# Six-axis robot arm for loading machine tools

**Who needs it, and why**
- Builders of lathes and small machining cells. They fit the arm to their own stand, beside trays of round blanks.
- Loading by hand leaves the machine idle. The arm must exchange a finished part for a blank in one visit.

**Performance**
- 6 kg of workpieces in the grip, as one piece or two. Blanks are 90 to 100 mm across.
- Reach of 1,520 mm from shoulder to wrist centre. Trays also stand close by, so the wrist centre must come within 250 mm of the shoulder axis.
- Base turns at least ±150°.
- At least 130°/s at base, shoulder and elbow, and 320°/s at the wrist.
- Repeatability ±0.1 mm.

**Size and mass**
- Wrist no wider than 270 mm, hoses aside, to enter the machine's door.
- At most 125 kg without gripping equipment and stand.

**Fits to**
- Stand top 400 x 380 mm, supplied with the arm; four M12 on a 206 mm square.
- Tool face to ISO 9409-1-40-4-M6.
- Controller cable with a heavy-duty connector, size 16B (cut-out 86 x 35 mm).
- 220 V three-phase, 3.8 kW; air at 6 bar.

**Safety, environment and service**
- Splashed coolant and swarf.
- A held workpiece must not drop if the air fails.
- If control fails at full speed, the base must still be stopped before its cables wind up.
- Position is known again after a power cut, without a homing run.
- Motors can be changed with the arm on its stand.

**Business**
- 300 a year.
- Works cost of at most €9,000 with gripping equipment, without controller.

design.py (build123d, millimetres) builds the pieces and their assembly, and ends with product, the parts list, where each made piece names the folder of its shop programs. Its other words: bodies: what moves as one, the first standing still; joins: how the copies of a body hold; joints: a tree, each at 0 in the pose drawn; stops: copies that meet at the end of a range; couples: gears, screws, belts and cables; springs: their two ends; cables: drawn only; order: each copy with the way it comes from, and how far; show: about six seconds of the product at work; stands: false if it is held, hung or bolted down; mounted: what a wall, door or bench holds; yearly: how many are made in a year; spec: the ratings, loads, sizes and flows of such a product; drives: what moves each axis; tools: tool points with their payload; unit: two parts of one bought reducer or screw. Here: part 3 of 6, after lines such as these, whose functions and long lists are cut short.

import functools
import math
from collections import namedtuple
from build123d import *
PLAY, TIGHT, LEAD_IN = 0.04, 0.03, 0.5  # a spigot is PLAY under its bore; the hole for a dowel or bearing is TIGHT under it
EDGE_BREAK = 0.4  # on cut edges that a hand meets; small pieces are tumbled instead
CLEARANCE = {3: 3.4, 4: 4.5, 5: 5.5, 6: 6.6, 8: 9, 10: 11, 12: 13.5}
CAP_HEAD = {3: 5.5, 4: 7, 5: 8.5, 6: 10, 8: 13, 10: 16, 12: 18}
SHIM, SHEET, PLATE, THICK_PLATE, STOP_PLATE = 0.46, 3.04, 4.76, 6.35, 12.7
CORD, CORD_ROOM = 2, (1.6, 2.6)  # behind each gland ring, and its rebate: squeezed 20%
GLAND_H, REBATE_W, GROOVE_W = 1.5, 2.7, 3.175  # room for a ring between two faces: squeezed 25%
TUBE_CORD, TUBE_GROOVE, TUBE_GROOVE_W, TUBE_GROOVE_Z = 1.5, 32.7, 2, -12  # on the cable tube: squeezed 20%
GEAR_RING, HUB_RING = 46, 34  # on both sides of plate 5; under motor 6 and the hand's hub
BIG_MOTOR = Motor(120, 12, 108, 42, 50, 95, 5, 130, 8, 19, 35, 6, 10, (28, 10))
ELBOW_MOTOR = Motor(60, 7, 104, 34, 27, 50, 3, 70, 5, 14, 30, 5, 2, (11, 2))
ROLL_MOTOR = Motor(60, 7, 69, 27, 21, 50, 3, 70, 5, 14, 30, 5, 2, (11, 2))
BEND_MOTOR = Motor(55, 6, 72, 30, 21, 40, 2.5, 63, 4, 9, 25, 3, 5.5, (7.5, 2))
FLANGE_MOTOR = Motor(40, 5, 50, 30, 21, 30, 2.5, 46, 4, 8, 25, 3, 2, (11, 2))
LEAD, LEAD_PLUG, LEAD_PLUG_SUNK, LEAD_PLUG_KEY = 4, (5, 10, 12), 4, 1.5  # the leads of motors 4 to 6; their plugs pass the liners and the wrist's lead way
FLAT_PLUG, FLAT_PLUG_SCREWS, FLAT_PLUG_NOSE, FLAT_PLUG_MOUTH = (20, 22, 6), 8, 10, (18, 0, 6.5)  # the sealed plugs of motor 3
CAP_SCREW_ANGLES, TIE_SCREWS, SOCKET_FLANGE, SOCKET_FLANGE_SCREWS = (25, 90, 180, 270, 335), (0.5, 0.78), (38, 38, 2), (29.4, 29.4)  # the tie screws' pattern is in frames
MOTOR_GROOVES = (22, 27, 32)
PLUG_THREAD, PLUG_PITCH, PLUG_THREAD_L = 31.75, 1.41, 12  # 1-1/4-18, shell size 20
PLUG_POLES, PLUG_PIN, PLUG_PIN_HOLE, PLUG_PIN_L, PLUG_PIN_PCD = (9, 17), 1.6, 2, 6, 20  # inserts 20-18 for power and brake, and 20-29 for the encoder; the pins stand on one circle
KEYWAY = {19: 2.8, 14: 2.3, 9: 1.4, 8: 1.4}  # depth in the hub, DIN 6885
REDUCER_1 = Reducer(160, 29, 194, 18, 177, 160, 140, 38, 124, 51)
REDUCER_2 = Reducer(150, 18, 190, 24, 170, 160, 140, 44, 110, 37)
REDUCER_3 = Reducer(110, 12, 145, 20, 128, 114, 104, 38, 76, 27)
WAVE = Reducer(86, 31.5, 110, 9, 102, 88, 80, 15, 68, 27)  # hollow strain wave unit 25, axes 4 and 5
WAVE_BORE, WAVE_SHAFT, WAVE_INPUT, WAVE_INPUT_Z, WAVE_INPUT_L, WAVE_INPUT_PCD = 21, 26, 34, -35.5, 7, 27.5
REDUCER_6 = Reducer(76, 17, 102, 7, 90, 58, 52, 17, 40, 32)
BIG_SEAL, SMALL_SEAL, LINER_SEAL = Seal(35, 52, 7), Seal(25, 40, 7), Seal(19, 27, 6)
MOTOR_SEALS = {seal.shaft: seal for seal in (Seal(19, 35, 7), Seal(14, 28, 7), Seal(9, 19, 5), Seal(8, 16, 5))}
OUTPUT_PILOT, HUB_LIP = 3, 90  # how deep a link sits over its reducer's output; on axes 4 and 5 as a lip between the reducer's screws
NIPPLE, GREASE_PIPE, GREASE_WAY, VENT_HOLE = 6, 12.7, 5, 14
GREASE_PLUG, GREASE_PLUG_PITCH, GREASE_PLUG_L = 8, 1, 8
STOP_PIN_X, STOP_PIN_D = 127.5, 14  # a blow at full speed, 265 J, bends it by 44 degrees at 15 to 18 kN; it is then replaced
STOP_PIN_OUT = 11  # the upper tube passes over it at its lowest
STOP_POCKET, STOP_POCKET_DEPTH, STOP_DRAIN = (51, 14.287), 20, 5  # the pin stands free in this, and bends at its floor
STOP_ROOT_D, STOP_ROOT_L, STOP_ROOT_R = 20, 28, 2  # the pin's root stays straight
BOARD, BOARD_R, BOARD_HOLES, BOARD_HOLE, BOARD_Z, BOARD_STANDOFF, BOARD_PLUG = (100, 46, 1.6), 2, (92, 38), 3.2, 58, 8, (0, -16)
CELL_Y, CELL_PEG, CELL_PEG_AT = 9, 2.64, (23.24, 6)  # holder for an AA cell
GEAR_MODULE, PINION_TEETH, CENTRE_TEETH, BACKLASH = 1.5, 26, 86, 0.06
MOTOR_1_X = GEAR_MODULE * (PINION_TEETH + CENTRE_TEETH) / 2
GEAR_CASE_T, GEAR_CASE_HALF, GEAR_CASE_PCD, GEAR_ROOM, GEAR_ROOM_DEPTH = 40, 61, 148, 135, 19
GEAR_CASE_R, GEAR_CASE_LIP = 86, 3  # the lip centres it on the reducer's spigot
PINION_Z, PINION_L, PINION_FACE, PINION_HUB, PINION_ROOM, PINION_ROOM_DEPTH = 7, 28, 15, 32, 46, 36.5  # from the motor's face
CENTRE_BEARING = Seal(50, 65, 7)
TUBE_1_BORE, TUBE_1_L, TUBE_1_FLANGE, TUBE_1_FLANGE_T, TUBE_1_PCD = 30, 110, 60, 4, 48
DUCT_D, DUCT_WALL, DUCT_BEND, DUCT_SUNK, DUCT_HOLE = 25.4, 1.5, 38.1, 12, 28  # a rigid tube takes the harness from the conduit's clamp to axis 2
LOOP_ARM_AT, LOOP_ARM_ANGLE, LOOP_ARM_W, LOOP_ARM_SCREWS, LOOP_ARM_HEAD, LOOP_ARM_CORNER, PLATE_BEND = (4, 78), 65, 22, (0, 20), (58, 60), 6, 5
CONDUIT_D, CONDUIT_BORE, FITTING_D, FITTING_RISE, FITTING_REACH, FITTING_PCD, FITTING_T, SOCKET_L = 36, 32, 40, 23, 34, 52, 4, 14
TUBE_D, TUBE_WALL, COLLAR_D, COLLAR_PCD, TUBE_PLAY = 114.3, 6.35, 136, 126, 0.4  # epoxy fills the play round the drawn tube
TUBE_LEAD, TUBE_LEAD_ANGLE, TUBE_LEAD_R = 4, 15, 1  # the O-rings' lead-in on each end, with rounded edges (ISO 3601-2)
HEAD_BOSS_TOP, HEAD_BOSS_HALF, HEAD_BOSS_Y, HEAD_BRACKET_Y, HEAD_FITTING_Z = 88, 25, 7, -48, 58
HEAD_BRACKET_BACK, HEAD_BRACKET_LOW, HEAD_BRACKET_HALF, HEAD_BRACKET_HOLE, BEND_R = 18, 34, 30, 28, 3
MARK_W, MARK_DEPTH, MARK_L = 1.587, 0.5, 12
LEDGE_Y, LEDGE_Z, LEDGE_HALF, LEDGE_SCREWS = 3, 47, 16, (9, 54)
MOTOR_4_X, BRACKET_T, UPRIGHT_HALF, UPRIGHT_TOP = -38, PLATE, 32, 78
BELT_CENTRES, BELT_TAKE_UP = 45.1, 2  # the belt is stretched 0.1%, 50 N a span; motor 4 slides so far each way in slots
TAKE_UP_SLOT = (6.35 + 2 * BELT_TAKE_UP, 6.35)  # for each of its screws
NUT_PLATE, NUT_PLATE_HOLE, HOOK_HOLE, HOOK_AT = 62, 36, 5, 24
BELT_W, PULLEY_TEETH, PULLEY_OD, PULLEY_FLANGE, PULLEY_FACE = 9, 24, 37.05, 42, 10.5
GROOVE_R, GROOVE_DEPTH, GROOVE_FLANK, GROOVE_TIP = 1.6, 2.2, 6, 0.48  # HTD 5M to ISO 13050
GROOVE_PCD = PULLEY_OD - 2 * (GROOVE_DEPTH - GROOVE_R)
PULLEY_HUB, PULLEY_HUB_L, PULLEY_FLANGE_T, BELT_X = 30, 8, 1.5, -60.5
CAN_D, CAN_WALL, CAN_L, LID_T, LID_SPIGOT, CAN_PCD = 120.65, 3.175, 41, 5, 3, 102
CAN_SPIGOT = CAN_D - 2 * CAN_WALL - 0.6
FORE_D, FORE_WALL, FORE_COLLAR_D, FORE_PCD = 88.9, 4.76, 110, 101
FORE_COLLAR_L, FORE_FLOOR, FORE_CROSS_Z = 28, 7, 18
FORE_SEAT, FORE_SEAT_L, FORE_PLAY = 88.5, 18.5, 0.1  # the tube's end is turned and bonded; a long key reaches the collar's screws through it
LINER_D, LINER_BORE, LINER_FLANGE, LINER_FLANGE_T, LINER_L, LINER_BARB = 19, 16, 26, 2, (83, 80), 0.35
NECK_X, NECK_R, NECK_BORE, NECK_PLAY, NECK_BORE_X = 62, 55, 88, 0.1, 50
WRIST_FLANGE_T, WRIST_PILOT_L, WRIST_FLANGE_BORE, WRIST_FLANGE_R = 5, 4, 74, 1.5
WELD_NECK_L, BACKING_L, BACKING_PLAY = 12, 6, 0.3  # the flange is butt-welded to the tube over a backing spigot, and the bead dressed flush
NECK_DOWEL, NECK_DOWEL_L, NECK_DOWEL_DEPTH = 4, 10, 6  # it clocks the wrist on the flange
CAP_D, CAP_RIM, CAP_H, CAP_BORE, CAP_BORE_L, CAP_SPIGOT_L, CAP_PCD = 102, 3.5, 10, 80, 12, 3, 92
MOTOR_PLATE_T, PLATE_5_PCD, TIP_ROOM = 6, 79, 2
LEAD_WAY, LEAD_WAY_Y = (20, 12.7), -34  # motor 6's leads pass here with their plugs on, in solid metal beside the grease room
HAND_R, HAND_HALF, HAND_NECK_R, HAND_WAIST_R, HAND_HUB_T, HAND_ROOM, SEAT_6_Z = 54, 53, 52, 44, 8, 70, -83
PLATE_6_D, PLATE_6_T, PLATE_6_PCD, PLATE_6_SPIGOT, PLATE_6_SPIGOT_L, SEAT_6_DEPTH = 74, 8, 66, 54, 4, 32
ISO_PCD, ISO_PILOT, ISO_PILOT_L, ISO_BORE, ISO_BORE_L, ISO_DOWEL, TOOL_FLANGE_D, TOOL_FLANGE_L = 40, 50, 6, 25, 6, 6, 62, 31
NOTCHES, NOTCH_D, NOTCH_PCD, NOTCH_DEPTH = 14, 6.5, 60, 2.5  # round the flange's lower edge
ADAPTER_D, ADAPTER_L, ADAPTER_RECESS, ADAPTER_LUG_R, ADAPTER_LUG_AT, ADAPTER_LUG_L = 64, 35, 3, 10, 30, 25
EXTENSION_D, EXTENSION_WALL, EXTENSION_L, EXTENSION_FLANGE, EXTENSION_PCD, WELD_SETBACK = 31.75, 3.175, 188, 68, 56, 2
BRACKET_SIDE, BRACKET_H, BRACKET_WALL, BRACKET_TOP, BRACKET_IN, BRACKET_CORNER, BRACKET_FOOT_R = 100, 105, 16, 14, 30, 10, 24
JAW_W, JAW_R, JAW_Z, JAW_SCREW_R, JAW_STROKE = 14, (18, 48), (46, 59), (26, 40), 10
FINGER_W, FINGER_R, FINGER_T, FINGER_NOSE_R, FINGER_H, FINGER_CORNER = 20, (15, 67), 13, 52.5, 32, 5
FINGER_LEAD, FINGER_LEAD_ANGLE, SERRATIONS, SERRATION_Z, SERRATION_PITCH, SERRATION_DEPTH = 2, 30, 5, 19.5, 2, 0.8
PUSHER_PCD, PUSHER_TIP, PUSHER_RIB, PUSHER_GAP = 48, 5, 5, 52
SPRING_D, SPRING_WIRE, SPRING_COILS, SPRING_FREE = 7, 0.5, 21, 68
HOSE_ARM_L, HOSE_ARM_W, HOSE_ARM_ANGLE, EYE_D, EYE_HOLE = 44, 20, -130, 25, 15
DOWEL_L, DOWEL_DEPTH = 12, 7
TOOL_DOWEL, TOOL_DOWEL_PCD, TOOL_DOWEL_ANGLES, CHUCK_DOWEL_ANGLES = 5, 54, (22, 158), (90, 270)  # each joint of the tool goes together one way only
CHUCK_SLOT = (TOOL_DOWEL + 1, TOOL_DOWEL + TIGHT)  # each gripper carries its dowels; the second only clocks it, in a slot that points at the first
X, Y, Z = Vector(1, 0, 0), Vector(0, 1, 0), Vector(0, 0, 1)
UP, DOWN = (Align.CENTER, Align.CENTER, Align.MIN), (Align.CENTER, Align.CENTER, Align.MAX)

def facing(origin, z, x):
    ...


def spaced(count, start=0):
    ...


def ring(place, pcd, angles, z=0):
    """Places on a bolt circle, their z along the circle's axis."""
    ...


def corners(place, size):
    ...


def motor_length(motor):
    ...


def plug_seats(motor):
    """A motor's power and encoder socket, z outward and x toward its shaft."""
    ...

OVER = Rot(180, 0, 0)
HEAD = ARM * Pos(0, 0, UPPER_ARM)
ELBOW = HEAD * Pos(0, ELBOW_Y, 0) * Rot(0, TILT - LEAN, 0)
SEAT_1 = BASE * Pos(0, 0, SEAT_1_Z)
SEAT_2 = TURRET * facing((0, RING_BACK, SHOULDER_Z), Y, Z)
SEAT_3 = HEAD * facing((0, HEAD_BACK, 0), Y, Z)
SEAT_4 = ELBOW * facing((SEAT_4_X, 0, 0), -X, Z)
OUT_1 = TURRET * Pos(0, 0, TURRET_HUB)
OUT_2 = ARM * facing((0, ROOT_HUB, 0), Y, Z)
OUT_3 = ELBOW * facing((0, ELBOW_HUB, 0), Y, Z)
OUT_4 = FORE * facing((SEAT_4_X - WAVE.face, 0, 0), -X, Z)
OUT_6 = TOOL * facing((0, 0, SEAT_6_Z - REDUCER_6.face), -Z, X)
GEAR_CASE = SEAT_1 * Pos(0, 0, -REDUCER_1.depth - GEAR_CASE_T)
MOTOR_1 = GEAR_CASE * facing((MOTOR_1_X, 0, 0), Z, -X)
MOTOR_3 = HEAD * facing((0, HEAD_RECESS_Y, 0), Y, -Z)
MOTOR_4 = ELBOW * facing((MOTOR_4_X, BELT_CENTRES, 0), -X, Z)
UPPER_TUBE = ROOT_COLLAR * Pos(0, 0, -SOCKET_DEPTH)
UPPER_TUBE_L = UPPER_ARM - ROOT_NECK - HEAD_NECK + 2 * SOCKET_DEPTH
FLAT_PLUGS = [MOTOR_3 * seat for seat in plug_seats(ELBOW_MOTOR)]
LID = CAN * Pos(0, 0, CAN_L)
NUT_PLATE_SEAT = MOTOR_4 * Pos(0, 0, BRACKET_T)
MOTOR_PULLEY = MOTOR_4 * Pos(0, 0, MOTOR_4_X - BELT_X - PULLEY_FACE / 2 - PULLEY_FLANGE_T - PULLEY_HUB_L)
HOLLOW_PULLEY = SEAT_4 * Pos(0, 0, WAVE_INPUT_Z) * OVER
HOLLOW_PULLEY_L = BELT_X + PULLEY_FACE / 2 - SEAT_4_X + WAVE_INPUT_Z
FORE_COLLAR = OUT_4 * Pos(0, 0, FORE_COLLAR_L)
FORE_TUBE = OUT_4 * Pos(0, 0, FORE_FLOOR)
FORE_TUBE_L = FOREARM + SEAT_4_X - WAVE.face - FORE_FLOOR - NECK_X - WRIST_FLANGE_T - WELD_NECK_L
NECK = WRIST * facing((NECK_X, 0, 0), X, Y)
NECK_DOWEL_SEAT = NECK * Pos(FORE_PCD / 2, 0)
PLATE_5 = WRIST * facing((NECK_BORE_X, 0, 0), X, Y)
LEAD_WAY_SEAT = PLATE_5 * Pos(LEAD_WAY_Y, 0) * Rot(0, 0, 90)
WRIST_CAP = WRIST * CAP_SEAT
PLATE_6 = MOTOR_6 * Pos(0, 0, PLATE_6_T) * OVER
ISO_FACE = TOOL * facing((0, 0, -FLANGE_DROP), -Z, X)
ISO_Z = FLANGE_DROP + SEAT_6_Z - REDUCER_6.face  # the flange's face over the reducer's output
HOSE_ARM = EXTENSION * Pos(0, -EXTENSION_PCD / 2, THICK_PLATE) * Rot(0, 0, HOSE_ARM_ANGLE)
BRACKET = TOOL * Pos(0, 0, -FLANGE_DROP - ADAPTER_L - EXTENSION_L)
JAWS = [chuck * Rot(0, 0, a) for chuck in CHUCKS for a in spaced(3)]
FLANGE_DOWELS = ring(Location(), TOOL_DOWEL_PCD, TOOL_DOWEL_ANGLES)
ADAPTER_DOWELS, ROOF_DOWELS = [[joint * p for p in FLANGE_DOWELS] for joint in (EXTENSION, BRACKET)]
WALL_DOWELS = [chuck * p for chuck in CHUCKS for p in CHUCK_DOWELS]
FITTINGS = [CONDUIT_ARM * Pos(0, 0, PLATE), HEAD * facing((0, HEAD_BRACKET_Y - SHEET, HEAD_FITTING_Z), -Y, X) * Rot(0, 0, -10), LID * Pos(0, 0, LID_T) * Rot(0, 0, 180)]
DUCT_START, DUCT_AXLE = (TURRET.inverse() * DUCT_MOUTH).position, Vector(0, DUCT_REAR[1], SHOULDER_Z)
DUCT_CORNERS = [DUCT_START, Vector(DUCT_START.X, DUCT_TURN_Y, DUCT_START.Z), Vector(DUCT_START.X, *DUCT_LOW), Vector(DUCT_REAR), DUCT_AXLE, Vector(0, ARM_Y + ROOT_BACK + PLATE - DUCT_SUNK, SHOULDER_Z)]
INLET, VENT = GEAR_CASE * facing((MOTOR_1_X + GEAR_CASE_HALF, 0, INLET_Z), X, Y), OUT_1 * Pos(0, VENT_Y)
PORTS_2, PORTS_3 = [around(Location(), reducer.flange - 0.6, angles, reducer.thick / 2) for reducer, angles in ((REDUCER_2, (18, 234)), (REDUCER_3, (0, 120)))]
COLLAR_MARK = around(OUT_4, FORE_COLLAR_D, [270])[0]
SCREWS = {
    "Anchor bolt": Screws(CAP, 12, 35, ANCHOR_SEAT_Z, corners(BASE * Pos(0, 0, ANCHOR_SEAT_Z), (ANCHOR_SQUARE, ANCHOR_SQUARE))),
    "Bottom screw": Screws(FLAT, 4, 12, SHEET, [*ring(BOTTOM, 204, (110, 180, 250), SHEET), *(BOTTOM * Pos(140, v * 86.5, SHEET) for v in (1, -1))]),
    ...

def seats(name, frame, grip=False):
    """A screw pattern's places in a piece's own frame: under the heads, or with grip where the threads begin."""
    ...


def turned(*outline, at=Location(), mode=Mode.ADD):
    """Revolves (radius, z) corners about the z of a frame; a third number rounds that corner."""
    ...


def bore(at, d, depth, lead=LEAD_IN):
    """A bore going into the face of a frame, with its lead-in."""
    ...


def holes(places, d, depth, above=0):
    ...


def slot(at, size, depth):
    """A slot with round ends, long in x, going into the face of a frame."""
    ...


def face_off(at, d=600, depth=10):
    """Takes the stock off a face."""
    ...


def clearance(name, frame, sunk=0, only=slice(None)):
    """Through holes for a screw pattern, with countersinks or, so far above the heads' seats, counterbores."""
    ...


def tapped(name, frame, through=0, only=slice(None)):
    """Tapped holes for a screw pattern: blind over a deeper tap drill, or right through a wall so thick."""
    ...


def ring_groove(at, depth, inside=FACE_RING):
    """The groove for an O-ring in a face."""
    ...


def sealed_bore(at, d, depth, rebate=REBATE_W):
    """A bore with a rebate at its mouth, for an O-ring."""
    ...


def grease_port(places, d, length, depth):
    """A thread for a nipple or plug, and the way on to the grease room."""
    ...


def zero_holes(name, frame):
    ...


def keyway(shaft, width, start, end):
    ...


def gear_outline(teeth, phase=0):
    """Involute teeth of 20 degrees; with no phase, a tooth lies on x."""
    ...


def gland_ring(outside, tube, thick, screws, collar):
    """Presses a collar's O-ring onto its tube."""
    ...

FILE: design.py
def make_forearm_ring():
    return gland_ring(FORE_COLLAR_D, FORE_D, PLATE, "Forearm ring screw", FORE_COLLAR)


def make_head_bracket():
    """An angle, in the head's frame: one leg on its boss, the other in front for the conduit's fitting."""
    with BuildPart() as bracket:
        with BuildSketch(Plane.YZ):
            with BuildLine():
                FilletPolyline((HEAD_BRACKET_BACK, HEAD_BOSS_TOP), (HEAD_BRACKET_Y, HEAD_BOSS_TOP), (HEAD_BRACKET_Y, HEAD_BRACKET_LOW), radius=BEND_R)
                FilletPolyline((HEAD_BRACKET_BACK, HEAD_BOSS_TOP + SHEET), (HEAD_BRACKET_Y - SHEET, HEAD_BOSS_TOP + SHEET), (HEAD_BRACKET_Y - SHEET, HEAD_BRACKET_LOW), radius=BEND_R + SHEET)
                Line((HEAD_BRACKET_BACK, HEAD_BOSS_TOP), (HEAD_BRACKET_BACK, HEAD_BOSS_TOP + SHEET))
                Line((HEAD_BRACKET_Y, HEAD_BRACKET_LOW), (HEAD_BRACKET_Y - SHEET, HEAD_BRACKET_LOW))
            make_face()
        extrude(amount=HEAD_BRACKET_HALF, both=True)
        holes([HEAD.inverse() * FITTINGS[1]], HEAD_BRACKET_HOLE, SHEET)
        clearance("Head bracket screw", HEAD)
        clearance("Head fitting screw", HEAD)
    return bracket.part


def bracket_foot():
    """The flat part of motor 4's bracket, as x and z, from the bend to its wide end."""
    half, bend = LEDGE_SCREWS[1] + 7, MOTOR_4_X + PLATE_BEND
    with BuildSketch() as foot:
        Polygon((bend, -UPRIGHT_HALF), (bend + 8, -UPRIGHT_HALF), (-LEDGE_HALF, -half), (LEDGE_HALF, -half), (LEDGE_HALF, half), (-LEDGE_HALF, half), (bend + 8, UPRIGHT_HALF), (bend, UPRIGHT_HALF), align=None)
        fillet([v for v in foot.vertices() if v.X > bend + 1], 3)
    return foot.sketch

def take_up_plan():
    """Motor 4's pilot and screws slide in these, toward axis 4 and away from it."""
    with BuildSketch() as plan:
        SlotCenterToCenter(2 * BELT_TAKE_UP, ROLL_MOTOR.pilot + PLAY, rotation=90)
        with Locations(*[p.position for p in ring(Location(), ROLL_MOTOR.pcd, spaced(4, 45))]):
            SlotOverall(*TAKE_UP_SLOT, rotation=90)
    return plan.sketch


def make_motor_bracket():
    """An angle, in the elbow's frame: its foot lies on the two ledges, and its slotted upright carries motor 4"""
    bend = (MOTOR_4_X + PLATE_BEND, LEDGE_Y + BRACKET_T + PLATE_BEND)
    with BuildPart() as bracket:
        extrude(Plane.XZ.offset(-LEDGE_Y) * bracket_foot(), -BRACKET_T)
        with BuildSketch():
            with Locations(bend):
                Circle(PLATE_BEND + BRACKET_T)
                Circle(PLATE_BEND, mode=Mode.SUBTRACT)
                Rectangle(20, 20, align=Align.MAX, mode=Mode.INTERSECT)
            with Locations((MOTOR_4_X, bend[1])):
                Rectangle(BRACKET_T, UPRIGHT_TOP - bend[1], align=(Align.MAX, Align.MIN))
        extrude(amount=UPRIGHT_HALF, both=True)
        extrude(ELBOW.inverse() * MOTOR_4 * take_up_plan(), BRACKET_T, mode=Mode.SUBTRACT)
        clearance("Motor bracket screw", ELBOW)
    return bracket.part


def make_nut_plate():
    """The nut of motor 4's four screws. A spring balance in its hole pulls with 100 N while they are tightened, which sets the belt"""
    with BuildPart() as plate:
        with BuildSketch():
            RectangleRounded(NUT_PLATE, NUT_PLATE, 4)
            Circle(NUT_PLATE_HOLE / 2, mode=Mode.SUBTRACT)
            with Locations((0, HOOK_AT)):
                Circle(HOOK_HOLE / 2, mode=Mode.SUBTRACT)
        extrude(amount=PLATE)
        tapped("Motor 4 screw", NUT_PLATE_SEAT, through=PLATE)
    return plate.part


def make_hose_arm():
    """Holds the air line off the wrist; the line slides in the grommet of its eye."""
    with BuildPart() as arm:
        with BuildSketch():
            with Locations((HOSE_ARM_L / 2, 0)):
                SlotCenterToCenter(HOSE_ARM_L, HOSE_ARM_W)
            with Locations((HOSE_ARM_L, 0)):
                Circle(EYE_D / 2)
                Circle(EYE_HOLE / 2, mode=Mode.SUBTRACT)
        extrude(amount=PLATE)
        clearance("Hose arm screw", HOSE_ARM)
    return arm.part


def make_extension_flange():
    """Faced, drilled and reamed once it is welded to its tube."""
    with BuildPart() as flange:
        with BuildSketch():
            Circle(EXTENSION_FLANGE / 2)
            Circle(EXTENSION_D / 2 + 0.2, mode=Mode.SUBTRACT)
        extrude(amount=THICK_PLATE)
        clearance("Bracket screw", BRACKET)
        holes(FLANGE_DOWELS, TOOL_DOWEL + TIGHT, 0, above=THICK_PLATE)
    return flange.part


def pusher_plan():
    with BuildSketch() as plan:
        RegularPolygon(PUSHER_PCD / 2 + 2 * PUSHER_TIP, 3, rotation=60)
        fillet(plan.vertices(), PUSHER_TIP)
        with BuildSketch(mode=Mode.SUBTRACT) as window:
            RegularPolygon(PUSHER_PCD / 2 + 2 * (PUSHER_TIP - PUSHER_RIB), 3, rotation=60)
            fillet(window.vertices(), 8)
        with PolarLocations(PUSHER_PCD / 2, 3, 60):
            Circle(2, mode=Mode.SUBTRACT)  # M4, for the pins
    return plan.sketch


def make_pusher():
    """Springs push it against the workpiece, to seat that in the tray when the jaws open."""
    with BuildPart() as pusher:
        extrude(pusher_plan(), PLATE)
    return pusher.part


# ---- Tubes
def tube(d, wall, length):
    with BuildSketch() as section:
        Circle(d / 2)
        Circle(d / 2 - wall, mode=Mode.SUBTRACT)
    extrude(section.sketch, length)


def make_upper_tube():
    r = TUBE_D / 2
    end = [(r - TUBE_WALL, 0), (r - TUBE_LEAD * math.tan(math.radians(TUBE_LEAD_ANGLE)), 0, TUBE_LEAD_R), (r, TUBE_LEAD, TUBE_LEAD_R)]
    with BuildPart() as upper:
        turned(*end, *[(p[0], UPPER_TUBE_L - p[1], *p[2:]) for p in end[::-1]])
        tapped("Root cross screw", UPPER_TUBE, through=TUBE_WALL + 1)
        tapped("Head cross screw", UPPER_TUBE, through=TUBE_WALL + 1)
        tapped("Blanking screw", UPPER_TUBE, through=TUBE_WALL + 1)  # for the user's valves; set screws shut them until then
    return upper.part


FORE_END = [(FORE_SEAT / 2 - LEAD_IN, 0), (FORE_SEAT / 2, LEAD_IN), (FORE_SEAT / 2, FORE_SEAT_L), (FORE_D / 2 + 0.5, FORE_SEAT_L)]


def make_forearm_tube():
    with BuildPart() as forearm:
        tube(FORE_D, FORE_WALL, FORE_TUBE_L)
        turned(*FORE_END, (FORE_END[-1][0], 0), mode=Mode.SUBTRACT)
        tapped("Forearm cross screw", FORE_TUBE, through=FORE_WALL + 1)
    return forearm.part


def make_shoulder_duct():
    """Bent steel tube, in the turret's frame"""
    with BuildPart() as duct:
        with BuildLine() as path:
            FilletPolyline(*DUCT_CORNERS, radius=DUCT_BEND)
        with BuildSketch(Plane(origin=DUCT_START, z_dir=Y)):
            Circle(DUCT_D / 2)
            Circle(DUCT_D / 2 - DUCT_WALL, mode=Mode.SUBTRACT)
        sweep(path=path.line)
    return duct.part


def make_rear_can():
    with BuildPart() as can:
        tube(CAN_D, CAN_WALL, CAN_L)
    return can.part


def make_extension_tube():
    with BuildPart() as extension:
        tube(EXTENSION_D, EXTENSION_WALL, EXTENSION_L - 2 * WELD_SETBACK)
    return extension.part


# ---- Turned pieces: an outside and a bore, each as (radius, z) from the low end up
Turned = namedtuple("Turned", "outside bore")
C = LEAD_IN
PINION_TIP = GEAR_MODULE * (PINION_TEETH + 2) / 2
PINION = Turned([(PINION_HUB / 2 - C, 0), (PINION_HUB / 2, C), (PINION_HUB / 2, PINION_L - PINION_FACE), (PINION_TIP, PINION_L - PINION_FACE), (PINION_TIP, PINION_L - C), (PINION_TIP - C, PINION_L)],
                [(BIG_MOTOR.shaft / 2 + C, 0), (BIG_MOTOR.shaft / 2 + 0.01, C), (BIG_MOTOR.shaft / 2 + 0.01, PINION_L)])
CABLE_TUBE = Turned([(BIG_SEAL.shaft / 2 - 0.8, -TUBE_1_L), (BIG_SEAL.shaft / 2, 2 - TUBE_1_L), (BIG_SEAL.shaft / 2, -TUBE_1_FLANGE_T), (TUBE_1_FLANGE / 2, -TUBE_1_FLANGE_T), (TUBE_1_FLANGE / 2, 0)],
                    [(TUBE_1_BORE / 2 + 1, -TUBE_1_L), (TUBE_1_BORE / 2, 1 - TUBE_1_L), (TUBE_1_BORE / 2, -2), (TUBE_1_BORE / 2 + 2, 0)])
MOTOR_PULLEY_L = PULLEY_HUB_L + PULLEY_FLANGE_T + PULLEY_FACE
MOTOR_PULLEY_BLANK = Turned([(PULLEY_HUB / 2 - C, 0), (PULLEY_HUB / 2, C), (PULLEY_HUB / 2, PULLEY_HUB_L), (PULLEY_FLANGE / 2, PULLEY_HUB_L), (PULLEY_FLANGE / 2, MOTOR_PULLEY_L)],
                            [(ROLL_MOTOR.shaft / 2 + C, 0), (ROLL_MOTOR.shaft / 2 + 0.01, C), (ROLL_MOTOR.shaft / 2 + 0.01, MOTOR_PULLEY_L)])
HOLLOW_PULLEY_BLANK = Turned([(PULLEY_FLANGE / 2 - C, -3), (PULLEY_FLANGE / 2, C - 3), (PULLEY_FLANGE / 2, HOLLOW_PULLEY_L)],
                             [(WAVE_INPUT / 2 + C, -3), (WAVE_INPUT / 2 + PLAY / 2, C - 3), (WAVE_INPUT / 2 + PLAY / 2, 0), (WAVE_BORE / 2, 0), (WAVE_BORE / 2, HOLLOW_PULLEY_L)])
LID_SPIGOT_R = CAN_SPIGOT / 2
CAN_LID = Turned([(LID_SPIGOT_R - C, -LID_SPIGOT), (LID_SPIGOT_R, C - LID_SPIGOT), (LID_SPIGOT_R, 0), (CAN_D / 2, 0), (CAN_D / 2, LID_T - 1.5), (CAN_D / 2 - 1.5, LID_T)],
                 [(CONDUIT_BORE / 2 + 1, -LID_SPIGOT), (CONDUIT_BORE / 2, 1 - LID_SPIGOT), (CONDUIT_BORE / 2, LID_T)])
FORE_BORE_R = (FORE_SEAT + FORE_PLAY) / 2
FORE_PILOT_R = (WAVE.output + PLAY) / 2
FOREARM_COLLAR = Turned([(HUB_LIP / 2 - C, -OUTPUT_PILOT), (HUB_LIP / 2, C - OUTPUT_PILOT), (HUB_LIP / 2, 0), (FORE_COLLAR_D / 2 - C, 0), (FORE_COLLAR_D / 2, C), (FORE_COLLAR_D / 2, FORE_COLLAR_L)],
                        [(FORE_PILOT_R + C, -OUTPUT_PILOT), (FORE_PILOT_R, C - OUTPUT_PILOT), (FORE_PILOT_R, 0), (WAVE_SHAFT / 2 + 1.5, 0), (WAVE_SHAFT / 2 + 1.5, 2), (LINER_D / 2, 2), (LINER_D / 2, FORE_FLOOR), (FORE_BORE_R, FORE_FLOOR),
                         (FORE_BORE_R, FORE_COLLAR_L - CORD_ROOM[1] - C), (FORE_BORE_R + C, FORE_COLLAR_L - CORD_ROOM[1]), (FORE_D / 2 + CORD_ROOM[0], FORE_COLLAR_L - CORD_ROOM[1]), (FORE_D / 2 + CORD_ROOM[0], FORE_COLLAR_L)])
BACKING_R, NECK_PILOT_R, SEAM_Z = (FORE_D - BACKING_PLAY) / 2 - FORE_WALL, (NECK_BORE - NECK_PLAY) / 2, WRIST_FLANGE_T + WELD_NECK_L
WRIST_FLANGE = Turned([(NECK_PILOT_R - C, -WRIST_PILOT_L), (NECK_PILOT_R, C - WRIST_PILOT_L), (NECK_PILOT_R, 0), (FORE_COLLAR_D / 2 - EDGE_BREAK, 0), (FORE_COLLAR_D / 2, EDGE_BREAK),
                       (FORE_COLLAR_D / 2, WRIST_FLANGE_T - EDGE_BREAK), (FORE_COLLAR_D / 2 - EDGE_BREAK, WRIST_FLANGE_T), (FORE_D / 2, WRIST_FLANGE_T, WRIST_FLANGE_R),
                       (FORE_D / 2, SEAM_Z), (BACKING_R, SEAM_Z), (BACKING_R, SEAM_Z + BACKING_L - 1), (BACKING_R - 1, SEAM_Z + BACKING_L)],
                      [(WRIST_FLANGE_BORE / 2, -WRIST_PILOT_L), (WRIST_FLANGE_BORE / 2, SEAM_Z + BACKING_L - 1), (WRIST_FLANGE_BORE / 2 + 1, SEAM_Z + BACKING_L)])
CAP_SPIGOT_R, CAP_DOME_R = CAP_BORE / 2 - 0.1, (CAP_D**2 / 4 + (CAP_H - CAP_RIM + 1) ** 2) / (2 * (CAP_H - CAP_RIM + 1))
CAP_HOLLOW = [(0, CAP_H - 4), (15, CAP_H - 4), (CAP_SPIGOT_R - 3, 1), (CAP_SPIGOT_R - 3, -CAP_SPIGOT_L)]
ISO_PILOT_R = (ISO_PILOT - PLAY / 2) / 2
FLANGE_SKIRT = TOOL_FLANGE_L - ISO_Z  # it reaches this far, less 2, back over the reducer's output
TOOL_FLANGE = Turned([(TOOL_FLANGE_D / 2, 2 - FLANGE_SKIRT), (TOOL_FLANGE_D / 2, ISO_Z - ISO_PILOT_L - C), (TOOL_FLANGE_D / 2 - C, ISO_Z - ISO_PILOT_L), (ISO_PILOT_R, ISO_Z - ISO_PILOT_L), (ISO_PILOT_R, ISO_Z - C), (ISO_PILOT_R - C, ISO_Z)],
                     [(REDUCER_6.output / 2 + C, 2 - FLANGE_SKIRT), ((REDUCER_6.output + PLAY) / 2, 2 + C - FLANGE_SKIRT), ((REDUCER_6.output + PLAY) / 2, 0), (10, 0), (10, ISO_Z - ISO_BORE_L), (ISO_BORE / 2, ISO_Z - ISO_BORE_L),
                      (ISO_BORE / 2, ISO_Z - C), (ISO_BORE / 2 + C, ISO_Z)])


def motor_plate_outline(motor, outside):
    """Its register and the motor's pilot are turned in one chucking."""
    pilot, low, high = (motor.pilot + PLAY / 2) / 2, outside[0][1], outside[-1][1]
    return Turned(outside, [(pilot + C, low), (pilot, low + C), (pilot, high - 0.3), (pilot + 0.3, high)])


def liner_outline(length, floor):
    """A barb snaps in behind the floor that its flange lies on."""
    shank, tight, barb = (LINER_D - PLAY) / 2, LINER_D / 2 + 0.04, LINER_D / 2 + LINER_BARB
    return Turned([(shank - 0.7, -length), (shank, 2 - length), (shank, -1.5), (barb, 1.4), (barb, 1.9), (tight, 1.9), (tight, floor), (LINER_FLANGE / 2, floor), (LINER_FLANGE / 2, floor + LINER_FLANGE_T)],
                  [(LINER_BORE / 2, -length), (LINER_BORE / 2, floor + LINER_FLANGE_T - 1.5), (LINER_BORE / 2 + 1.5, floor + LINER_FLANGE_T)])


SPIGOT_6_R = (PLATE_6_SPIGOT - PLAY / 2) / 2
PLATE_5_BLANK = motor_plate_outline(BEND_MOTOR, [(NECK_PILOT_R - C, 0), (NECK_PILOT_R, C), (NECK_PILOT_R, MOTOR_PLATE_T)])
PLATE_6_BLANK = motor_plate_outline(FLANGE_MOTOR, [(SPIGOT_6_R - C, -PLATE_6_SPIGOT_L), (SPIGOT_6_R, C - PLATE_6_SPIGOT_L), (SPIGOT_6_R, 0), (PLATE_6_D / 2, 0), (PLATE_6_D / 2, PLATE_6_T)])
STOP_PIN_L, STOP_PIN_R, STOP_SEAT_R = STOP_ROOT_L + STOP_POCKET_DEPTH + STOP_PIN_OUT, STOP_PIN_D / 2, (STOP_ROOT_D - PLAY) / 2
STOP_PIN_SIDE = [(STOP_SEAT_R - 1, 0), (STOP_SEAT_R, 1), (STOP_SEAT_R, STOP_ROOT_L), (STOP_PIN_R, STOP_ROOT_L, STOP_ROOT_R), (STOP_PIN_R, STOP_PIN_L - 1), (STOP_PIN_R - 1, STOP_PIN_L)]
LONG_LINER, SHORT_LINER = liner_outline(LINER_L[0], FORE_FLOOR), liner_outline(LINER_L[1], HAND_HUB_T)


def blank(outline):
    turned(*outline.outside, *outline.bore[::-1])


def make_pinion():
    with BuildPart() as pinion:
        extrude(Pos(0, 0, PINION_L - PINION_FACE) * gear_outline(PINION_TEETH), PINION_FACE)
        Cylinder(PINION_HUB / 2 + 1, PINION_L - PINION_FACE, align=UP)
        turned(*PINION.outside[:3], (PINION_TIP + 1, PINION_L - PINION_FACE), (PINION_TIP + 1, PINION_L - C - 1), PINION.outside[-1], *PINION.bore[::-1], mode=Mode.INTERSECT)
        keyway(BIG_MOTOR.shaft, BIG_MOTOR.key + 0.02, 0, PINION_L)
        holes(seats("Pinion screw", MOTOR_1 * Pos(0, 0, PINION_Z)), 4, 6, above=2)
    return pinion.part


def make_stop_pin():
    with BuildPart() as pin:
        turned((0, 0), *STOP_PIN_SIDE, (0, STOP_PIN_L))
    return pin.part


def make_cable_tube():
    with BuildPart() as guide:
        blank(CABLE_TUBE)
        turned(*[(d / 2, TUBE_GROOVE_Z + v * TUBE_GROOVE_W / 2) for d, v in ((TUBE_GROOVE, -1), (TUBE_1_FLANGE, -1), (TUBE_1_FLANGE, 1), (TUBE_GROOVE, 1))], mode=Mode.SUBTRACT)
        clearance("Cable tube screw", OUT_1)
    return guide.part


def pulley_plan():
    """HTD 5M: each groove has a round floor, flanks that open outward, and rounded tips."""
    flank = math.radians(GROOVE_FLANK)
    with BuildSketch() as groove:
        with BuildLine():
            sides = [PolarLine((-GROOVE_R * math.sin(flank), v * GROOVE_R * math.cos(flank)), GROOVE_DEPTH, v * GROOVE_FLANK) for v in (1, -1)]
            ThreePointArc(sides[0] @ 0, (-GROOVE_R, 0), sides[1] @ 0)
            Line(sides[0] @ 1, sides[1] @ 1)
        make_face()
    with BuildSketch() as plan:
        Circle(PULLEY_OD / 2)
        with PolarLocations(GROOVE_PCD / 2, PULLEY_TEETH):
            add(groove.sketch, mode=Mode.SUBTRACT)
        fillet([v for v in plan.vertices() if math.hypot(v.X, v.Y) > PULLEY_OD / 2 - 0.01], GROOVE_TIP)
    return plan.sketch


def pulley_teeth(top):
    """Teeth down from the pulley's free end; the blank below them stays as its flange."""
    with BuildSketch(Plane.XY.offset(top)) as waste:
        Circle(PULLEY_FLANGE)
        add(pulley_plan(), mode=Mode.SUBTRACT)
    extrude(waste.sketch, -PULLEY_FACE, mode=Mode.SUBTRACT)


def make_motor_pulley():
    with BuildPart() as pulley:
        blank(MOTOR_PULLEY_BLANK)
        pulley_teeth(MOTOR_PULLEY_L)
        keyway(ROLL_MOTOR.shaft, ROLL_MOTOR.key + 0.02, 0, MOTOR_PULLEY_L)
        holes(seats("Motor pulley screw", MOTOR_PULLEY), 4, 7, above=2)
    return pulley.part


def make_hollow_pulley():
    with BuildPart() as pulley:
        blank(HOLLOW_PULLEY_BLANK)
        pulley_teeth(HOLLOW_PULLEY_L)
        clearance("Hollow pulley screw", HOLLOW_PULLEY)
    return pulley.part


def make_can_lid():
    with BuildPart() as lid:
        blank(CAN_LID)
        holes(seats("Can screw", LID), CLEARANCE[4], LID_T + LID_SPIGOT)
        tapped("Lid fitting screw", LID, through=LID_T + LID_SPIGOT)
        tapped("Wrist plug screw", LID, through=LID_T + LID_SPIGOT)
    return lid.part


def make_forearm_collar():
    with BuildPart() as collar:
        blank(FOREARM_COLLAR)
        clearance("Collar screw", OUT_4)
        clearance("Forearm cross screw", OUT_4)
        tapped("Forearm ring screw", OUT_4)
        with BuildSketch(Plane(OUT_4.inverse() * COLLAR_MARK)):  # zero mark, in line with the elbow's
            SlotOverall(2 * MARK_L, MARK_W)
        extrude(amount=-MARK_DEPTH, mode=Mode.SUBTRACT)
    return collar.part


def make_long_liner():
    with BuildPart() as liner:
        blank(LONG_LINER)
    return liner.part


def make_short_liner():
    with BuildPart() as liner:
        blank(SHORT_LINER)
    return liner.part


def make_wrist_flange():
    """Its face, pilot and holes are cut once it is welded on: square to the tube, and clocked from the tube's cross holes."""
    with BuildPart() as flange:
        blank(WRIST_FLANGE)
        clearance("Neck screw", NECK)
        holes([NECK.inverse() * NECK_DOWEL_SEAT], NECK_DOWEL + TIGHT, 0, above=WRIST_FLANGE_T)
    return flange.part


def make_wrist_cap():
    with BuildPart() as cap:
        with BuildSketch(Plane.XZ):
            with BuildLine():
                rim = Polyline((0, CAP_H), *CAP_HOLLOW, (CAP_SPIGOT_R - C, -CAP_SPIGOT_L), (CAP_SPIGOT_R, C - CAP_SPIGOT_L), (CAP_SPIGOT_R, 0), (CAP_D / 2, 0), (CAP_D / 2, CAP_RIM - 1))
                RadiusArc(rim @ 1, rim @ 0, -CAP_DOME_R)
            make_face()
        revolve(axis=Axis.Z)
        clearance("Wrist cap screw", WRIST_CAP, sunk=5)
    return cap.part


def make_motor_5_plate():
    with BuildPart() as plate:
        blank(PLATE_5_BLANK)
        slot(PLATE_5.inverse() * LEAD_WAY_SEAT * Pos(0, 0, MOTOR_PLATE_T), LEAD_WAY, MOTOR_PLATE_T)
        ring_groove(Pos(0, 0, MOTOR_PLATE_T), GLAND_H, GEAR_RING)
        clearance("Plate 5 screw", PLATE_5)
        tapped("Motor 5 screw", PLATE_5, through=MOTOR_PLATE_T)
    return plate.part


def make_motor_6_plate():
    with BuildPart() as plate:
        blank(PLATE_6_BLANK)
        clearance("Plate 6 screw", PLATE_6)
        ring_groove(Pos(0, 0, PLATE_6_T), GLAND_H, HUB_RING)
        tapped("Motor 6 screw", PLATE_6)
    return plate.part


def make_tool_flange():
    with BuildPart() as flange:
        blank(TOOL_FLANGE)
        clearance("Tool flange screw", OUT_6, sunk=5)
        tapped("Adapter screw", OUT_6)
        holes([Pos(ISO_PCD / 2, 0, ISO_Z)], ISO_DOWEL, DOWEL_DEPTH)  # H7, to ISO 9409-1: the tool brings its dowel
        holes(ring(Location(), NOTCH_PCD, spaced(NOTCHES), ISO_Z - ISO_PILOT_L), NOTCH_D, NOTCH_DEPTH)
        zero_holes("Tool flange", OUT_6)
    return flange.part


# ---- Milled pieces
def gear_case_plan():
    with BuildSketch() as plan:
        Circle(GEAR_CASE_R)
        RectangleRounded(MOTOR_1_X + GEAR_CASE_HALF, 2 * GEAR_CASE_HALF, 14, align=(Align.MIN, Align.CENTER))
        fillet([v for v in plan.vertices() if 30 < v.X < 70], 12)
    return plan.sketch


def make_gear_case():
    """Closes reducer 1 from below, and carries its motor beside the cable tube"""
    floor = GEAR_CASE_T - GEAR_ROOM_DEPTH
    with BuildPart() as case:
        extrude(gear_case_plan(), GEAR_CASE_T + GEAR_CASE_LIP)
        bore(Pos(0, 0, GEAR_CASE_T + GEAR_CASE_LIP), REDUCER_1.spigot + PLAY, GEAR_CASE_LIP)
        sealed_bore(Pos(0, 0, GEAR_CASE_T), GEAR_ROOM, GEAR_ROOM_DEPTH, CORD)
        bore(Pos(0, 0, floor), CENTRE_BEARING.outside + PLAY / 2, CENTRE_BEARING.width)
        holes([Pos(0, 0, floor)], CENTRE_BEARING.outside - 6, CENTRE_BEARING.width + 1)
        bore(Pos(0, 0, floor - CENTRE_BEARING.width - 1), BIG_SEAL.outside, BIG_SEAL.width)
        holes([Pos(0, 0, floor)], BIG_SEAL.shaft + 3, floor)
        sealed_bore(Pos(MOTOR_1_X, 0) * OVER, BIG_MOTOR.pilot + PLAY, BIG_MOTOR.pilot_h + 1)
        holes([Pos(MOTOR_1_X, 0) * OVER], PINION_ROOM, PINION_ROOM_DEPTH)
        clearance("Gear case screw", GEAR_CASE, sunk=10)
        grease_port([GEAR_CASE.inverse() * INLET], NIPPLE, 8, GEAR_CASE_HALF - PINION_ROOM / 2 + 1)
        tapped("Motor 1 screw", GEAR_CASE)
        tapped("Harness clamp screw", GEAR_CASE)
    return case.part


def adapter_plan():
    with BuildSketch() as plan:
        Circle(ADAPTER_D / 2)
        with PolarLocations(ADAPTER_LUG_AT, 4):
            Circle(ADAPTER_LUG_R)
        fillet([v for v in plan.vertices() if min(abs(v.X), abs(v.Y)) > 1], 7)
    return plan.sketch


def make_tool_adapter():
    """From the ISO face to the extension's wider bolt circle."""
    with BuildPart() as adapter:
        with Locations((0, 0, -ADAPTER_RECESS)):
            Cylinder(ADAPTER_D / 2, ADAPTER_L + ADAPTER_RECESS, align=UP)
        extrude(Pos(0, 0, ADAPTER_L) * adapter_plan(), -ADAPTER_LUG_L)
        bore(Pos(0, 0, -ADAPTER_RECESS) * OVER, ISO_PILOT + PLAY / 2, ADAPTER_RECESS)
        holes([Pos(0, 0, ADAPTER_L)], 20, ADAPTER_L)
        holes([Pos(ISO_PCD / 2, 0) * OVER], ISO_DOWEL - TIGHT, DOWEL_DEPTH)
        holes([ISO_FACE.inverse() * p for p in ADAPTER_DOWELS], TOOL_DOWEL - TIGHT, DOWEL_DEPTH)
        clearance("Adapter screw", ISO_FACE, sunk=10)
        tapped("Extension screw", ISO_FACE)
        tapped("Hose arm screw", ISO_FACE)
    return adapter.part


def make_gripper_bracket():
    """The corner of a cube: a roof for the extension, and a wall for each gripper."""
    near, far = BRACKET_IN + BRACKET_WALL - BRACKET_SIDE, BRACKET_IN + BRACKET_WALL
    with BuildPart() as bracket:
        with Locations((near, near, 0)):
            Box(BRACKET_SIDE, BRACKET_SIDE, BRACKET_H, align=(Align.MIN, Align.MIN, Align.MAX))
        with BuildSketch(Plane.XY.offset(-BRACKET_TOP)):
            with Locations((BRACKET_IN, BRACKET_IN)):
                RectangleRounded(2 * BRACKET_SIDE, 2 * BRACKET_SIDE, BRACKET_CORNER, align=Align.MAX)
        extrude(amount=-BRACKET_H, mode=Mode.SUBTRACT)
        fillet([e for e in bracket.edges().group_by(Axis.Z)[0] if min(e.center().X, e.center().Y) < near + 0.1], BRACKET_FOOT_R)
        fillet(bracket.edges().filter_by(Axis.Z).sort_by_distance((near, near, 0))[0], BRACKET_CORNER)
        tapped("Bracket screw", BRACKET)
        tapped("Chuck screw", BRACKET, through=BRACKET_WALL + 3)
        holes([BRACKET.inverse() * p for p in ROOF_DOWELS], TOOL_DOWEL - TIGHT, DOWEL_DEPTH)
        holes([BRACKET.inverse() * p for p in WALL_DOWELS[::2]], TOOL_DOWEL + TIGHT, DOWEL_DEPTH)
        for place in WALL_DOWELS[1::2]:
            slot(BRACKET.inverse() * place, CHUCK_SLOT, DOWEL_DEPTH)
    return bracket.part


def make_finger():
    """The three serrated noses open to 105 and shut to 85: they grip discs of 88 to 100, which lie on the pusher."""
    lead = FINGER_LEAD / math.tan(math.radians(FINGER_LEAD_ANGLE))
    with BuildPart() as finger:
        with BuildSketch(Plane.XZ):
            Polygon((FINGER_R[0], 0), (FINGER_R[1], 0), (FINGER_R[1], FINGER_H), (FINGER_NOSE_R + FINGER_LEAD, FINGER_H), (FINGER_NOSE_R, FINGER_H - lead), (FINGER_NOSE_R, FINGER_T), (FINGER_R[0], FINGER_T), align=None)
            with Locations(*[(FINGER_NOSE_R, SERRATION_Z + k * SERRATION_PITCH) for k in range(SERRATIONS)]):
                RegularPolygon(SERRATION_DEPTH, 4, mode=Mode.SUBTRACT)
        extrude(amount=FINGER_W / 2, both=True)
        fillet(finger.edges().filter_by(Axis.Z).group_by(Axis.X)[0] + finger.edges().filter_by(Axis.Z).group_by(Axis.X)[-1], FINGER_CORNER)
        clearance("Finger screw", JAWS[0] * Pos(0, 0, JAW_Z[1]), sunk=7, only=slice(2))
    return finger.part


def make_pusher_spring():
    with BuildPart() as spring:
        tube(SPRING_D, SPRING_WIRE, PUSHER_GAP)
    return spring.part


def make_battery_board():
    with BuildPart() as board:
        with BuildSketch():
            RectangleRounded(*BOARD[:2], BOARD_R)
            with GridLocations(*BOARD_HOLES, 2, 2):
                Circle(BOARD_HOLE / 2, mode=Mode.SUBTRACT)
            with Locations(*[(u * CELL_PEG_AT[0], CELL_Y - u * CELL_PEG_AT[1]) for u in (1, -1)]):
                Circle(CELL_PEG / 2, mode=Mode.SUBTRACT)
        extrude(amount=BOARD[2])
    return board.part


# ---- Bought: servo motors. The flange's face is z = 0, the shaft points up and the plugs lie toward +x.
def motor_section(motor):
    """Square, with its corners cut back for the screws."""
    relief = motor.pcd / 2 / math.sqrt(2) - 0.58 * CAP_HEAD[motor.screw]
    with BuildSketch() as section:
        Rectangle(motor.frame, motor.frame)
        with GridLocations(2 * relief + motor.frame, 2 * relief + motor.frame, 2, 2):
            RectangleRounded(motor.frame, motor.frame, motor.screw / 2, mode=Mode.SUBTRACT)
    return section.sketch


def lead_sockets(motor):
    """The keyed sockets in the terminal boxes, z outward: on top on motor 3, to the rear on motor 5, to the sides on motor 6, and one of each on motor 4."""
    rear = [seat * facing((-box / 2, 0, -3.7), -X, Z) for seat, box in zip(plug_seats(motor), (0.36 * motor.frame, motor.encoder - 4))]
    side = [seat * facing((0, v * 0.19 * motor.frame, -3.7), v * Y, Z) for seat, v in zip(plug_seats(motor), (-1, 1))]
    return {ELBOW_MOTOR: [seat * Rot(0, 0, 90) for seat in plug_seats(motor)], ROLL_MOTOR: [rear[0], side[1]], BEND_MOTOR: rear, FLANGE_MOTOR: side}[motor]


def lead_plug_plan(k, more=0):
    """One corner is cut off as the key: on one hand for the power (0), on the other for the encoder (1), so neither plug enters the other's socket"""
    with BuildSketch() as plan:
        Rectangle(LEAD_PLUG[0] + more, LEAD_PLUG[1] + more)
        chamfer(plan.vertices().group_by(Axis.X)[-1].sort_by(Axis.Y, reverse=True)[k], LEAD_PLUG_KEY)
    return plan.sketch

def plug_pins(k):
    """The contacts of a round socket: the power's (0) and the encoder's (1) differ, so neither plug goes onto the other's socket"""
    return ring(Location(), PLUG_PIN_PCD, spaced(PLUG_POLES[k]), PLUG_THREAD_L)


def screw_heads(places, d):
    """The heads of a bought unit's own screws."""
    with Locations(*places):
        Cylinder(d / 2, 0.4 * d, align=UP)
    with BuildSketch(*[Plane(p * Pos(0, 0, 0.4 * d)) for p in places]) as sockets:
        RegularPolygon(0.22 * d, 6, major_radius=False)
    extrude(sockets.sketch, -0.3 * d, mode=Mode.SUBTRACT)


def motor_socket(motor, k):
    """The power or the encoder socket: a round one on a square flange, or a keyed one in the terminal box."""
    if motor is BIG_MOTOR:
        seat = plug_seats(motor)[k]
        face_off(seat * Pos(0, 0, -SOCKET_FLANGE[2]), 2 * SOCKET_FLANGE[0])
        with Locations(seat):
            Box(*SOCKET_FLANGE, align=DOWN)
            Cylinder(PLUG_THREAD / 2, PLUG_THREAD_L, align=UP)
            with Locations(*plug_pins(k)):
                Cylinder(PLUG_PIN / 2, PLUG_PIN_L, align=UP)
        screw_heads(corners(seat, SOCKET_FLANGE_SCREWS), CAP_HEAD[3])
    else:
        extrude(lead_sockets(motor)[k] * lead_plug_plan(k), -LEAD_PLUG_SUNK, mode=Mode.SUBTRACT)
    if motor is ELBOW_MOTOR:
        tapped("Flat plug screw", MOTOR_3, only=slice(2 * k, 2 * k + 2))


@functools.cache
def make_motor_stator(motor):
    power = plug_seats(motor)[0]
    with BuildPart() as stator:
        with BuildSketch():
            Rectangle(motor.frame, motor.frame)
            chamfer(vertices(), motor.corner)
        extrude(amount=-motor.flange)
        extrude(motor_section(motor), -motor.stator)
        turned((0, 0), (motor.pilot / 2 - 0.01, 0), (motor.pilot / 2 - 0.01, motor.pilot_h - C), (motor.pilot / 2 - C, motor.pilot_h), (0, motor.pilot_h))
        with Locations(power):
            Box(0.36 * motor.frame, 0.38 * motor.frame, power.position.X - motor.frame / 2 + 1, align=DOWN)
        if motor is BIG_MOTOR:  # cooling grooves
            with BuildSketch(Plane.XY.offset(-motor.flange)):
                with Locations(*[(u * x, v * motor.frame / 2) for x in MOTOR_GROOVES for u in (1, -1) for v in (1, -1)], *[(-motor.frame / 2, u * y) for y in MOTOR_GROOVES for u in (1, -1)]):
                    Rectangle(3, 3)
            extrude(amount=motor.flange - motor.stator, mode=Mode.SUBTRACT)
        holes(ring(Location(), motor.pcd, spaced(4, 45)), CLEARANCE[motor.screw], motor.flange)
        holes([Pos(0, 0, -motor.flange)], 0.5 * motor.frame + 1, motor.stator)
        holes([Pos(0, 0, motor.pilot_h)], motor.shaft + 0.2, motor.stator)
        holes([Pos(0, 0, motor.pilot_h)], *MOTOR_SEALS[motor.shaft][1:])
        motor_socket(motor, 0)
    return stator.part


def motor_seal_seat(motor):
    return Pos(0, 0, motor.pilot_h - MOTOR_SEALS[motor.shaft].width)


SHAFT_THREAD = {19: (6, 16), 14: (5, 12), 9: (3, 8), 8: (3, 8)}  # tapped centre of each shaft: size and depth


@functools.cache
def make_motor_rotor(motor):
    r, drum, height = motor.shaft / 2, motor.frame / 4, KEYWAY[motor.shaft] - 0.3
    with BuildPart() as rotor:
        turned((0, motor.shaft_l), (r - C, motor.shaft_l), (r, motor.shaft_l - C), (r, -motor.flange - 0.3), (drum, -motor.flange - 0.3), (drum, 0.3 - motor.stator), (r, 0.3 - motor.stator),
               (r, 6 - motor_length(motor)), (0, 6 - motor_length(motor)))
        with BuildSketch(Plane.YZ):  # parallel key
            with Locations((0, (motor.shaft_l + motor.pilot_h + 2) / 2)):
                SlotOverall(motor.shaft_l - motor.pilot_h - 6, motor.key, rotation=90)
        extrude(amount=r + height)
        holes([Pos(0, 0, motor.shaft_l)], *SHAFT_THREAD[motor.shaft])
    return rotor.part


@functools.cache
def make_motor_brake(motor):
    with BuildPart() as brake:
        extrude(Pos(0, 0, -motor.stator) * motor_section(motor), -motor.brake)
        holes([Pos(0, 0, -motor.stator)], motor.shaft + 0.2, motor.brake)
        screw_heads(corners(Pos(0, 0, -motor.stator - motor.brake) * OVER, [share * motor.frame for share in TIE_SCREWS]), 0.07 * motor.frame)
    return brake.part


@functools.cache
def make_motor_encoder(motor):
    end, socket, r = -motor_length(motor), plug_seats(motor)[1], 0.39 * motor.frame
    with BuildPart() as encoder:
        turned((0, end), (r, end, 0.04 * motor.frame), (r, end + motor.encoder), (0, end + motor.encoder))
        with Locations(socket):
            Box(motor.encoder - 4, 0.38 * motor.frame, socket.position.X - r + 0.08 * motor.frame, align=DOWN)
        holes([Pos(0, 0, end + motor.encoder)], motor.shaft + 0.2, motor.encoder - 5.5)
        pockets = ring(Pos(0, 0, end) * OVER, 1.72 * r, CAP_SCREW_ANGLES)  # the cap's sunk screws
        holes(pockets, 0.08 * motor.frame, 0.03 * motor.frame)
        screw_heads([p * Pos(0, 0, -0.03 * motor.frame) for p in pockets], 0.06 * motor.frame)
        motor_socket(motor, 1)
    return encoder.part


PLUG_D, PLUG_NUT, PLUG_REACH, PLUG_DROP, STRAIGHT_PLUG_L = 36, 43, 70, 44, 40


def make_angled_plug(k):
    """Round military plug with an elbow: z out of the socket, the cable leaves toward -y."""
    bend = 28
    with BuildPart() as plug:
        turned((0, 0), (PLUG_D / 2, 0), (PLUG_D / 2, 4), (PLUG_NUT / 2, 4, 2), (PLUG_NUT / 2, 25, 2), (PLUG_D / 2 - 2, 25), (PLUG_D / 2 - 2, 28), (PLUG_D / 2 + 2, 28, 1.5), (PLUG_D / 2 + 2, PLUG_REACH - bend), (0, PLUG_REACH - bend))
        with BuildSketch(Plane.XY.offset(PLUG_REACH - bend)):
            Circle(PLUG_D / 2 - 2)
        revolve(axis=Axis((0, -bend, PLUG_REACH - bend), X), revolution_arc=90)
        turned((0, 0), (PLUG_D / 2, 0, 1.5), (PLUG_D / 2, PLUG_DROP - bend, 3), (0, PLUG_DROP - bend), at=facing((0, -bend, PLUG_REACH), -Y, X))
        with Locations(facing((0, -PLUG_DROP + 6, PLUG_REACH), Z, X)):  # the cable's saddle clamp, and its two screws
            Box(PLUG_NUT + 1, 9, 12)
            with GridLocations(PLUG_D + 1, 0, 2, 1):
                Cylinder(3, 18)
        holes([OVER], PLUG_THREAD, PLUG_THREAD_L + 2)
        holes(plug_pins(k), PLUG_PIN_HOLE, 0, above=PLUG_PIN_L + 1)
    return plug.part


def make_lead_plug(k):
    with BuildPart() as plug:
        extrude(Pos(0, 0, -LEAD_PLUG_SUNK) * lead_plug_plan(k, PLAY), LEAD_PLUG[2])
        chamfer(plug.edges().group_by(Axis.Z)[0], 0.4)
    return plug.part


def make_flat_plug(k):
    """Sealed and keyed: two screws hold it on a terminal box of motor 3, and its cable leaves toward the motor's flange."""
    with BuildPart() as plug:
        with BuildSketch():
            RectangleRounded(*FLAT_PLUG[:2], 3)
        extrude(amount=FLAT_PLUG[2])
        Box(FLAT_PLUG[0], FLAT_PLUG_NOSE + 0.4, FLAT_PLUG_MOUTH[2] + FLAT_PLUG_NOSE / 2 + 0.5, align=UP)
        turned((0, 0), (FLAT_PLUG_NOSE / 2, 0, 1.5), (FLAT_PLUG_NOSE / 2, -FLAT_PLUG_MOUTH[0]), (0, -FLAT_PLUG_MOUTH[0]), at=facing(FLAT_PLUG_MOUTH, X, Y))
        extrude(Rot(0, 0, 90) * lead_plug_plan(k, -2 * PLAY), 0.5 - LEAD_PLUG_SUNK)
        clearance("Flat plug screw", FLAT_PLUGS[0], only=slice(2))
    return plug.part


def make_straight_plug(k):
    with BuildPart() as plug:
        turned((0, 0), (PLUG_D / 2, 0), (PLUG_D / 2, 4), (PLUG_NUT / 2, 4, 2), (PLUG_NUT / 2, 25, 2), (PLUG_D / 2 - 2, 25), (PLUG_D / 2 - 2, STRAIGHT_PLUG_L, 3), (0, STRAIGHT_PLUG_L))
        holes([OVER], PLUG_THREAD, PLUG_THREAD_L + 2)
        holes(plug_pins(k), PLUG_PIN_HOLE, 0, above=PLUG_PIN_L + 1)
    return plug.part


# ---- Bought: reducers. A case's seat is z = 0; an output's face is its own z = 0.
def reducer_case(reducer, recess):
    r = reducer
    turned((r.bore / 2, -r.depth), (r.spigot / 2 - 0.8, -r.depth), (r.spigot / 2, 0.8 - r.depth), (r.spigot / 2, 0), (r.flange / 2, 0), (r.flange / 2, r.thick), (r.body / 2, r.thick),
           (r.body / 2, r.face - recess), (r.output / 2 + 0.45, r.face - recess), (r.output / 2 + 0.45, 2), (r.bore / 2, 2))


def reducer_output(reducer, centre):
    r, low = reducer, 2.3 - reducer.face
    turned((centre / 2, low), (r.output / 2, low), (r.output / 2, -0.3), (r.output / 2 - 0.3, 0), (centre / 2, 0))


def output_threads(screws, face, depth):
    holes(seats(screws, face, grip=True), SCREWS[screws].d, depth)


def make_reducer_1_case():
    with BuildPart() as case:
        reducer_case(REDUCER_1, 4)
        clearance("Reducer 1 screw", SEAT_1)
        tapped("Gear case screw", SEAT_1)
    return case.part


def make_reducer_1_output():
    with BuildPart() as output:
        reducer_output(REDUCER_1, BIG_SEAL.shaft + 0.1)
        holes([Location()], TUBE_1_FLANGE + 0.4, TUBE_1_FLANGE_T)
        tapped("Turret screw", OUT_1)
        tapped("Turret front screw", OUT_1)
        tapped("Cable tube screw", OUT_1)
        grease_port([OUT_1.inverse() * VENT], NIPPLE, 8, REDUCER_1.face)
    return output.part


CENTRE_FLOOR = -REDUCER_1.depth - GEAR_ROOM_DEPTH  # the gear case's floor, from the reducer's seat


def make_centre_gear():
    """The reducer's input: its 86 teeth mesh with the pinion, its upper end with the planets inside."""
    hub, top = CENTRE_BEARING.shaft / 2, CENTRE_FLOOR + 14
    with BuildPart() as gear:
        extrude(Pos(0, 0, top) * gear_outline(CENTRE_TEETH, 180 / CENTRE_TEETH), -13)
        turned((0, CENTRE_FLOOR - CENTRE_BEARING.width), (hub, CENTRE_FLOOR - CENTRE_BEARING.width), (hub, CENTRE_FLOOR), (hub + 2, CENTRE_FLOOR), (hub + 2, top), (hub, top), (hub, 1.9), (0, 1.9))
        holes([Pos(0, 0, 2)], BIG_SEAL.shaft + 4, 80)
    return gear.part


def make_reducer_2_case():
    with BuildPart() as case:
        reducer_case(REDUCER_2, 4)
        tapped("Reducer 2 screw", SEAT_2)
        tapped("Reducer 2 small screw", SEAT_2)
        grease_port(PORTS_2, GREASE_PLUG, GREASE_PLUG_L + 1, (REDUCER_2.flange - REDUCER_2.output) / 2)
    return case.part


def make_reducer_2_output():
    with BuildPart() as output:
        reducer_output(REDUCER_2, 25)
        tapped("Root screw", OUT_2)
    return output.part


def make_reducer_3_case():
    with BuildPart() as case:
        reducer_case(REDUCER_3, 4)
        tapped("Reducer 3 screw", SEAT_3)
        clearance("Segment screw", SEAT_3)
        grease_port(PORTS_3, GREASE_PLUG, GREASE_PLUG_L + 1, (REDUCER_3.flange - REDUCER_3.output) / 2)
    return case.part


def make_reducer_3_output():
    with BuildPart() as output:
        reducer_output(REDUCER_3, SMALL_SEAL.shaft + 1)
        tapped("Elbow screw", OUT_3)
    return output.part


def input_sleeve(motor, screw, sleeve, tip, start):
    """A reducer's input on its motor's shaft: keyed, and drawn on by one screw."""
    end, screws = motor.shaft_l + SCREWS[screw].grip, SCREWS[screw]
    turned((0, start), (sleeve / 2 - 1, start), (sleeve / 2, start + 1), (sleeve / 2, motor.shaft_l + 1.5), (tip / 2, motor.shaft_l + 1.5), (tip / 2, end), (0, end))
    holes([Pos(0, 0, motor.shaft_l)], motor.shaft + 0.02, motor.shaft_l)
    keyway(motor.shaft, motor.key + 0.02, 0, motor.shaft_l)
    holes([Pos(0, 0, end)], CLEARANCE[screws.d], end)


def make_input_gear_2():
    with BuildPart() as gear:
        input_sleeve(BIG_MOTOR, "Input 2 screw", BIG_SEAL.shaft, 23, BIG_MOTOR.pilot_h + 2)
    return gear.part


def make_input_gear_3():
    with BuildPart() as gear:
        input_sleeve(ELBOW_MOTOR, "Input 3 screw", SMALL_SEAL.shaft, 15, ELBOW_MOTOR.pilot_h + 1.5)
    return gear.part


def make_wave_case():
    with BuildPart() as case:
        reducer_case(WAVE, 4)
        holes([Pos(0, 0, -WAVE.depth) * OVER], WAVE_INPUT + 1, WAVE_INPUT_Z + WAVE_INPUT_L + WAVE.depth + 0.5)
        clearance("Reducer 4 screw", SEAT_4)
    return case.part
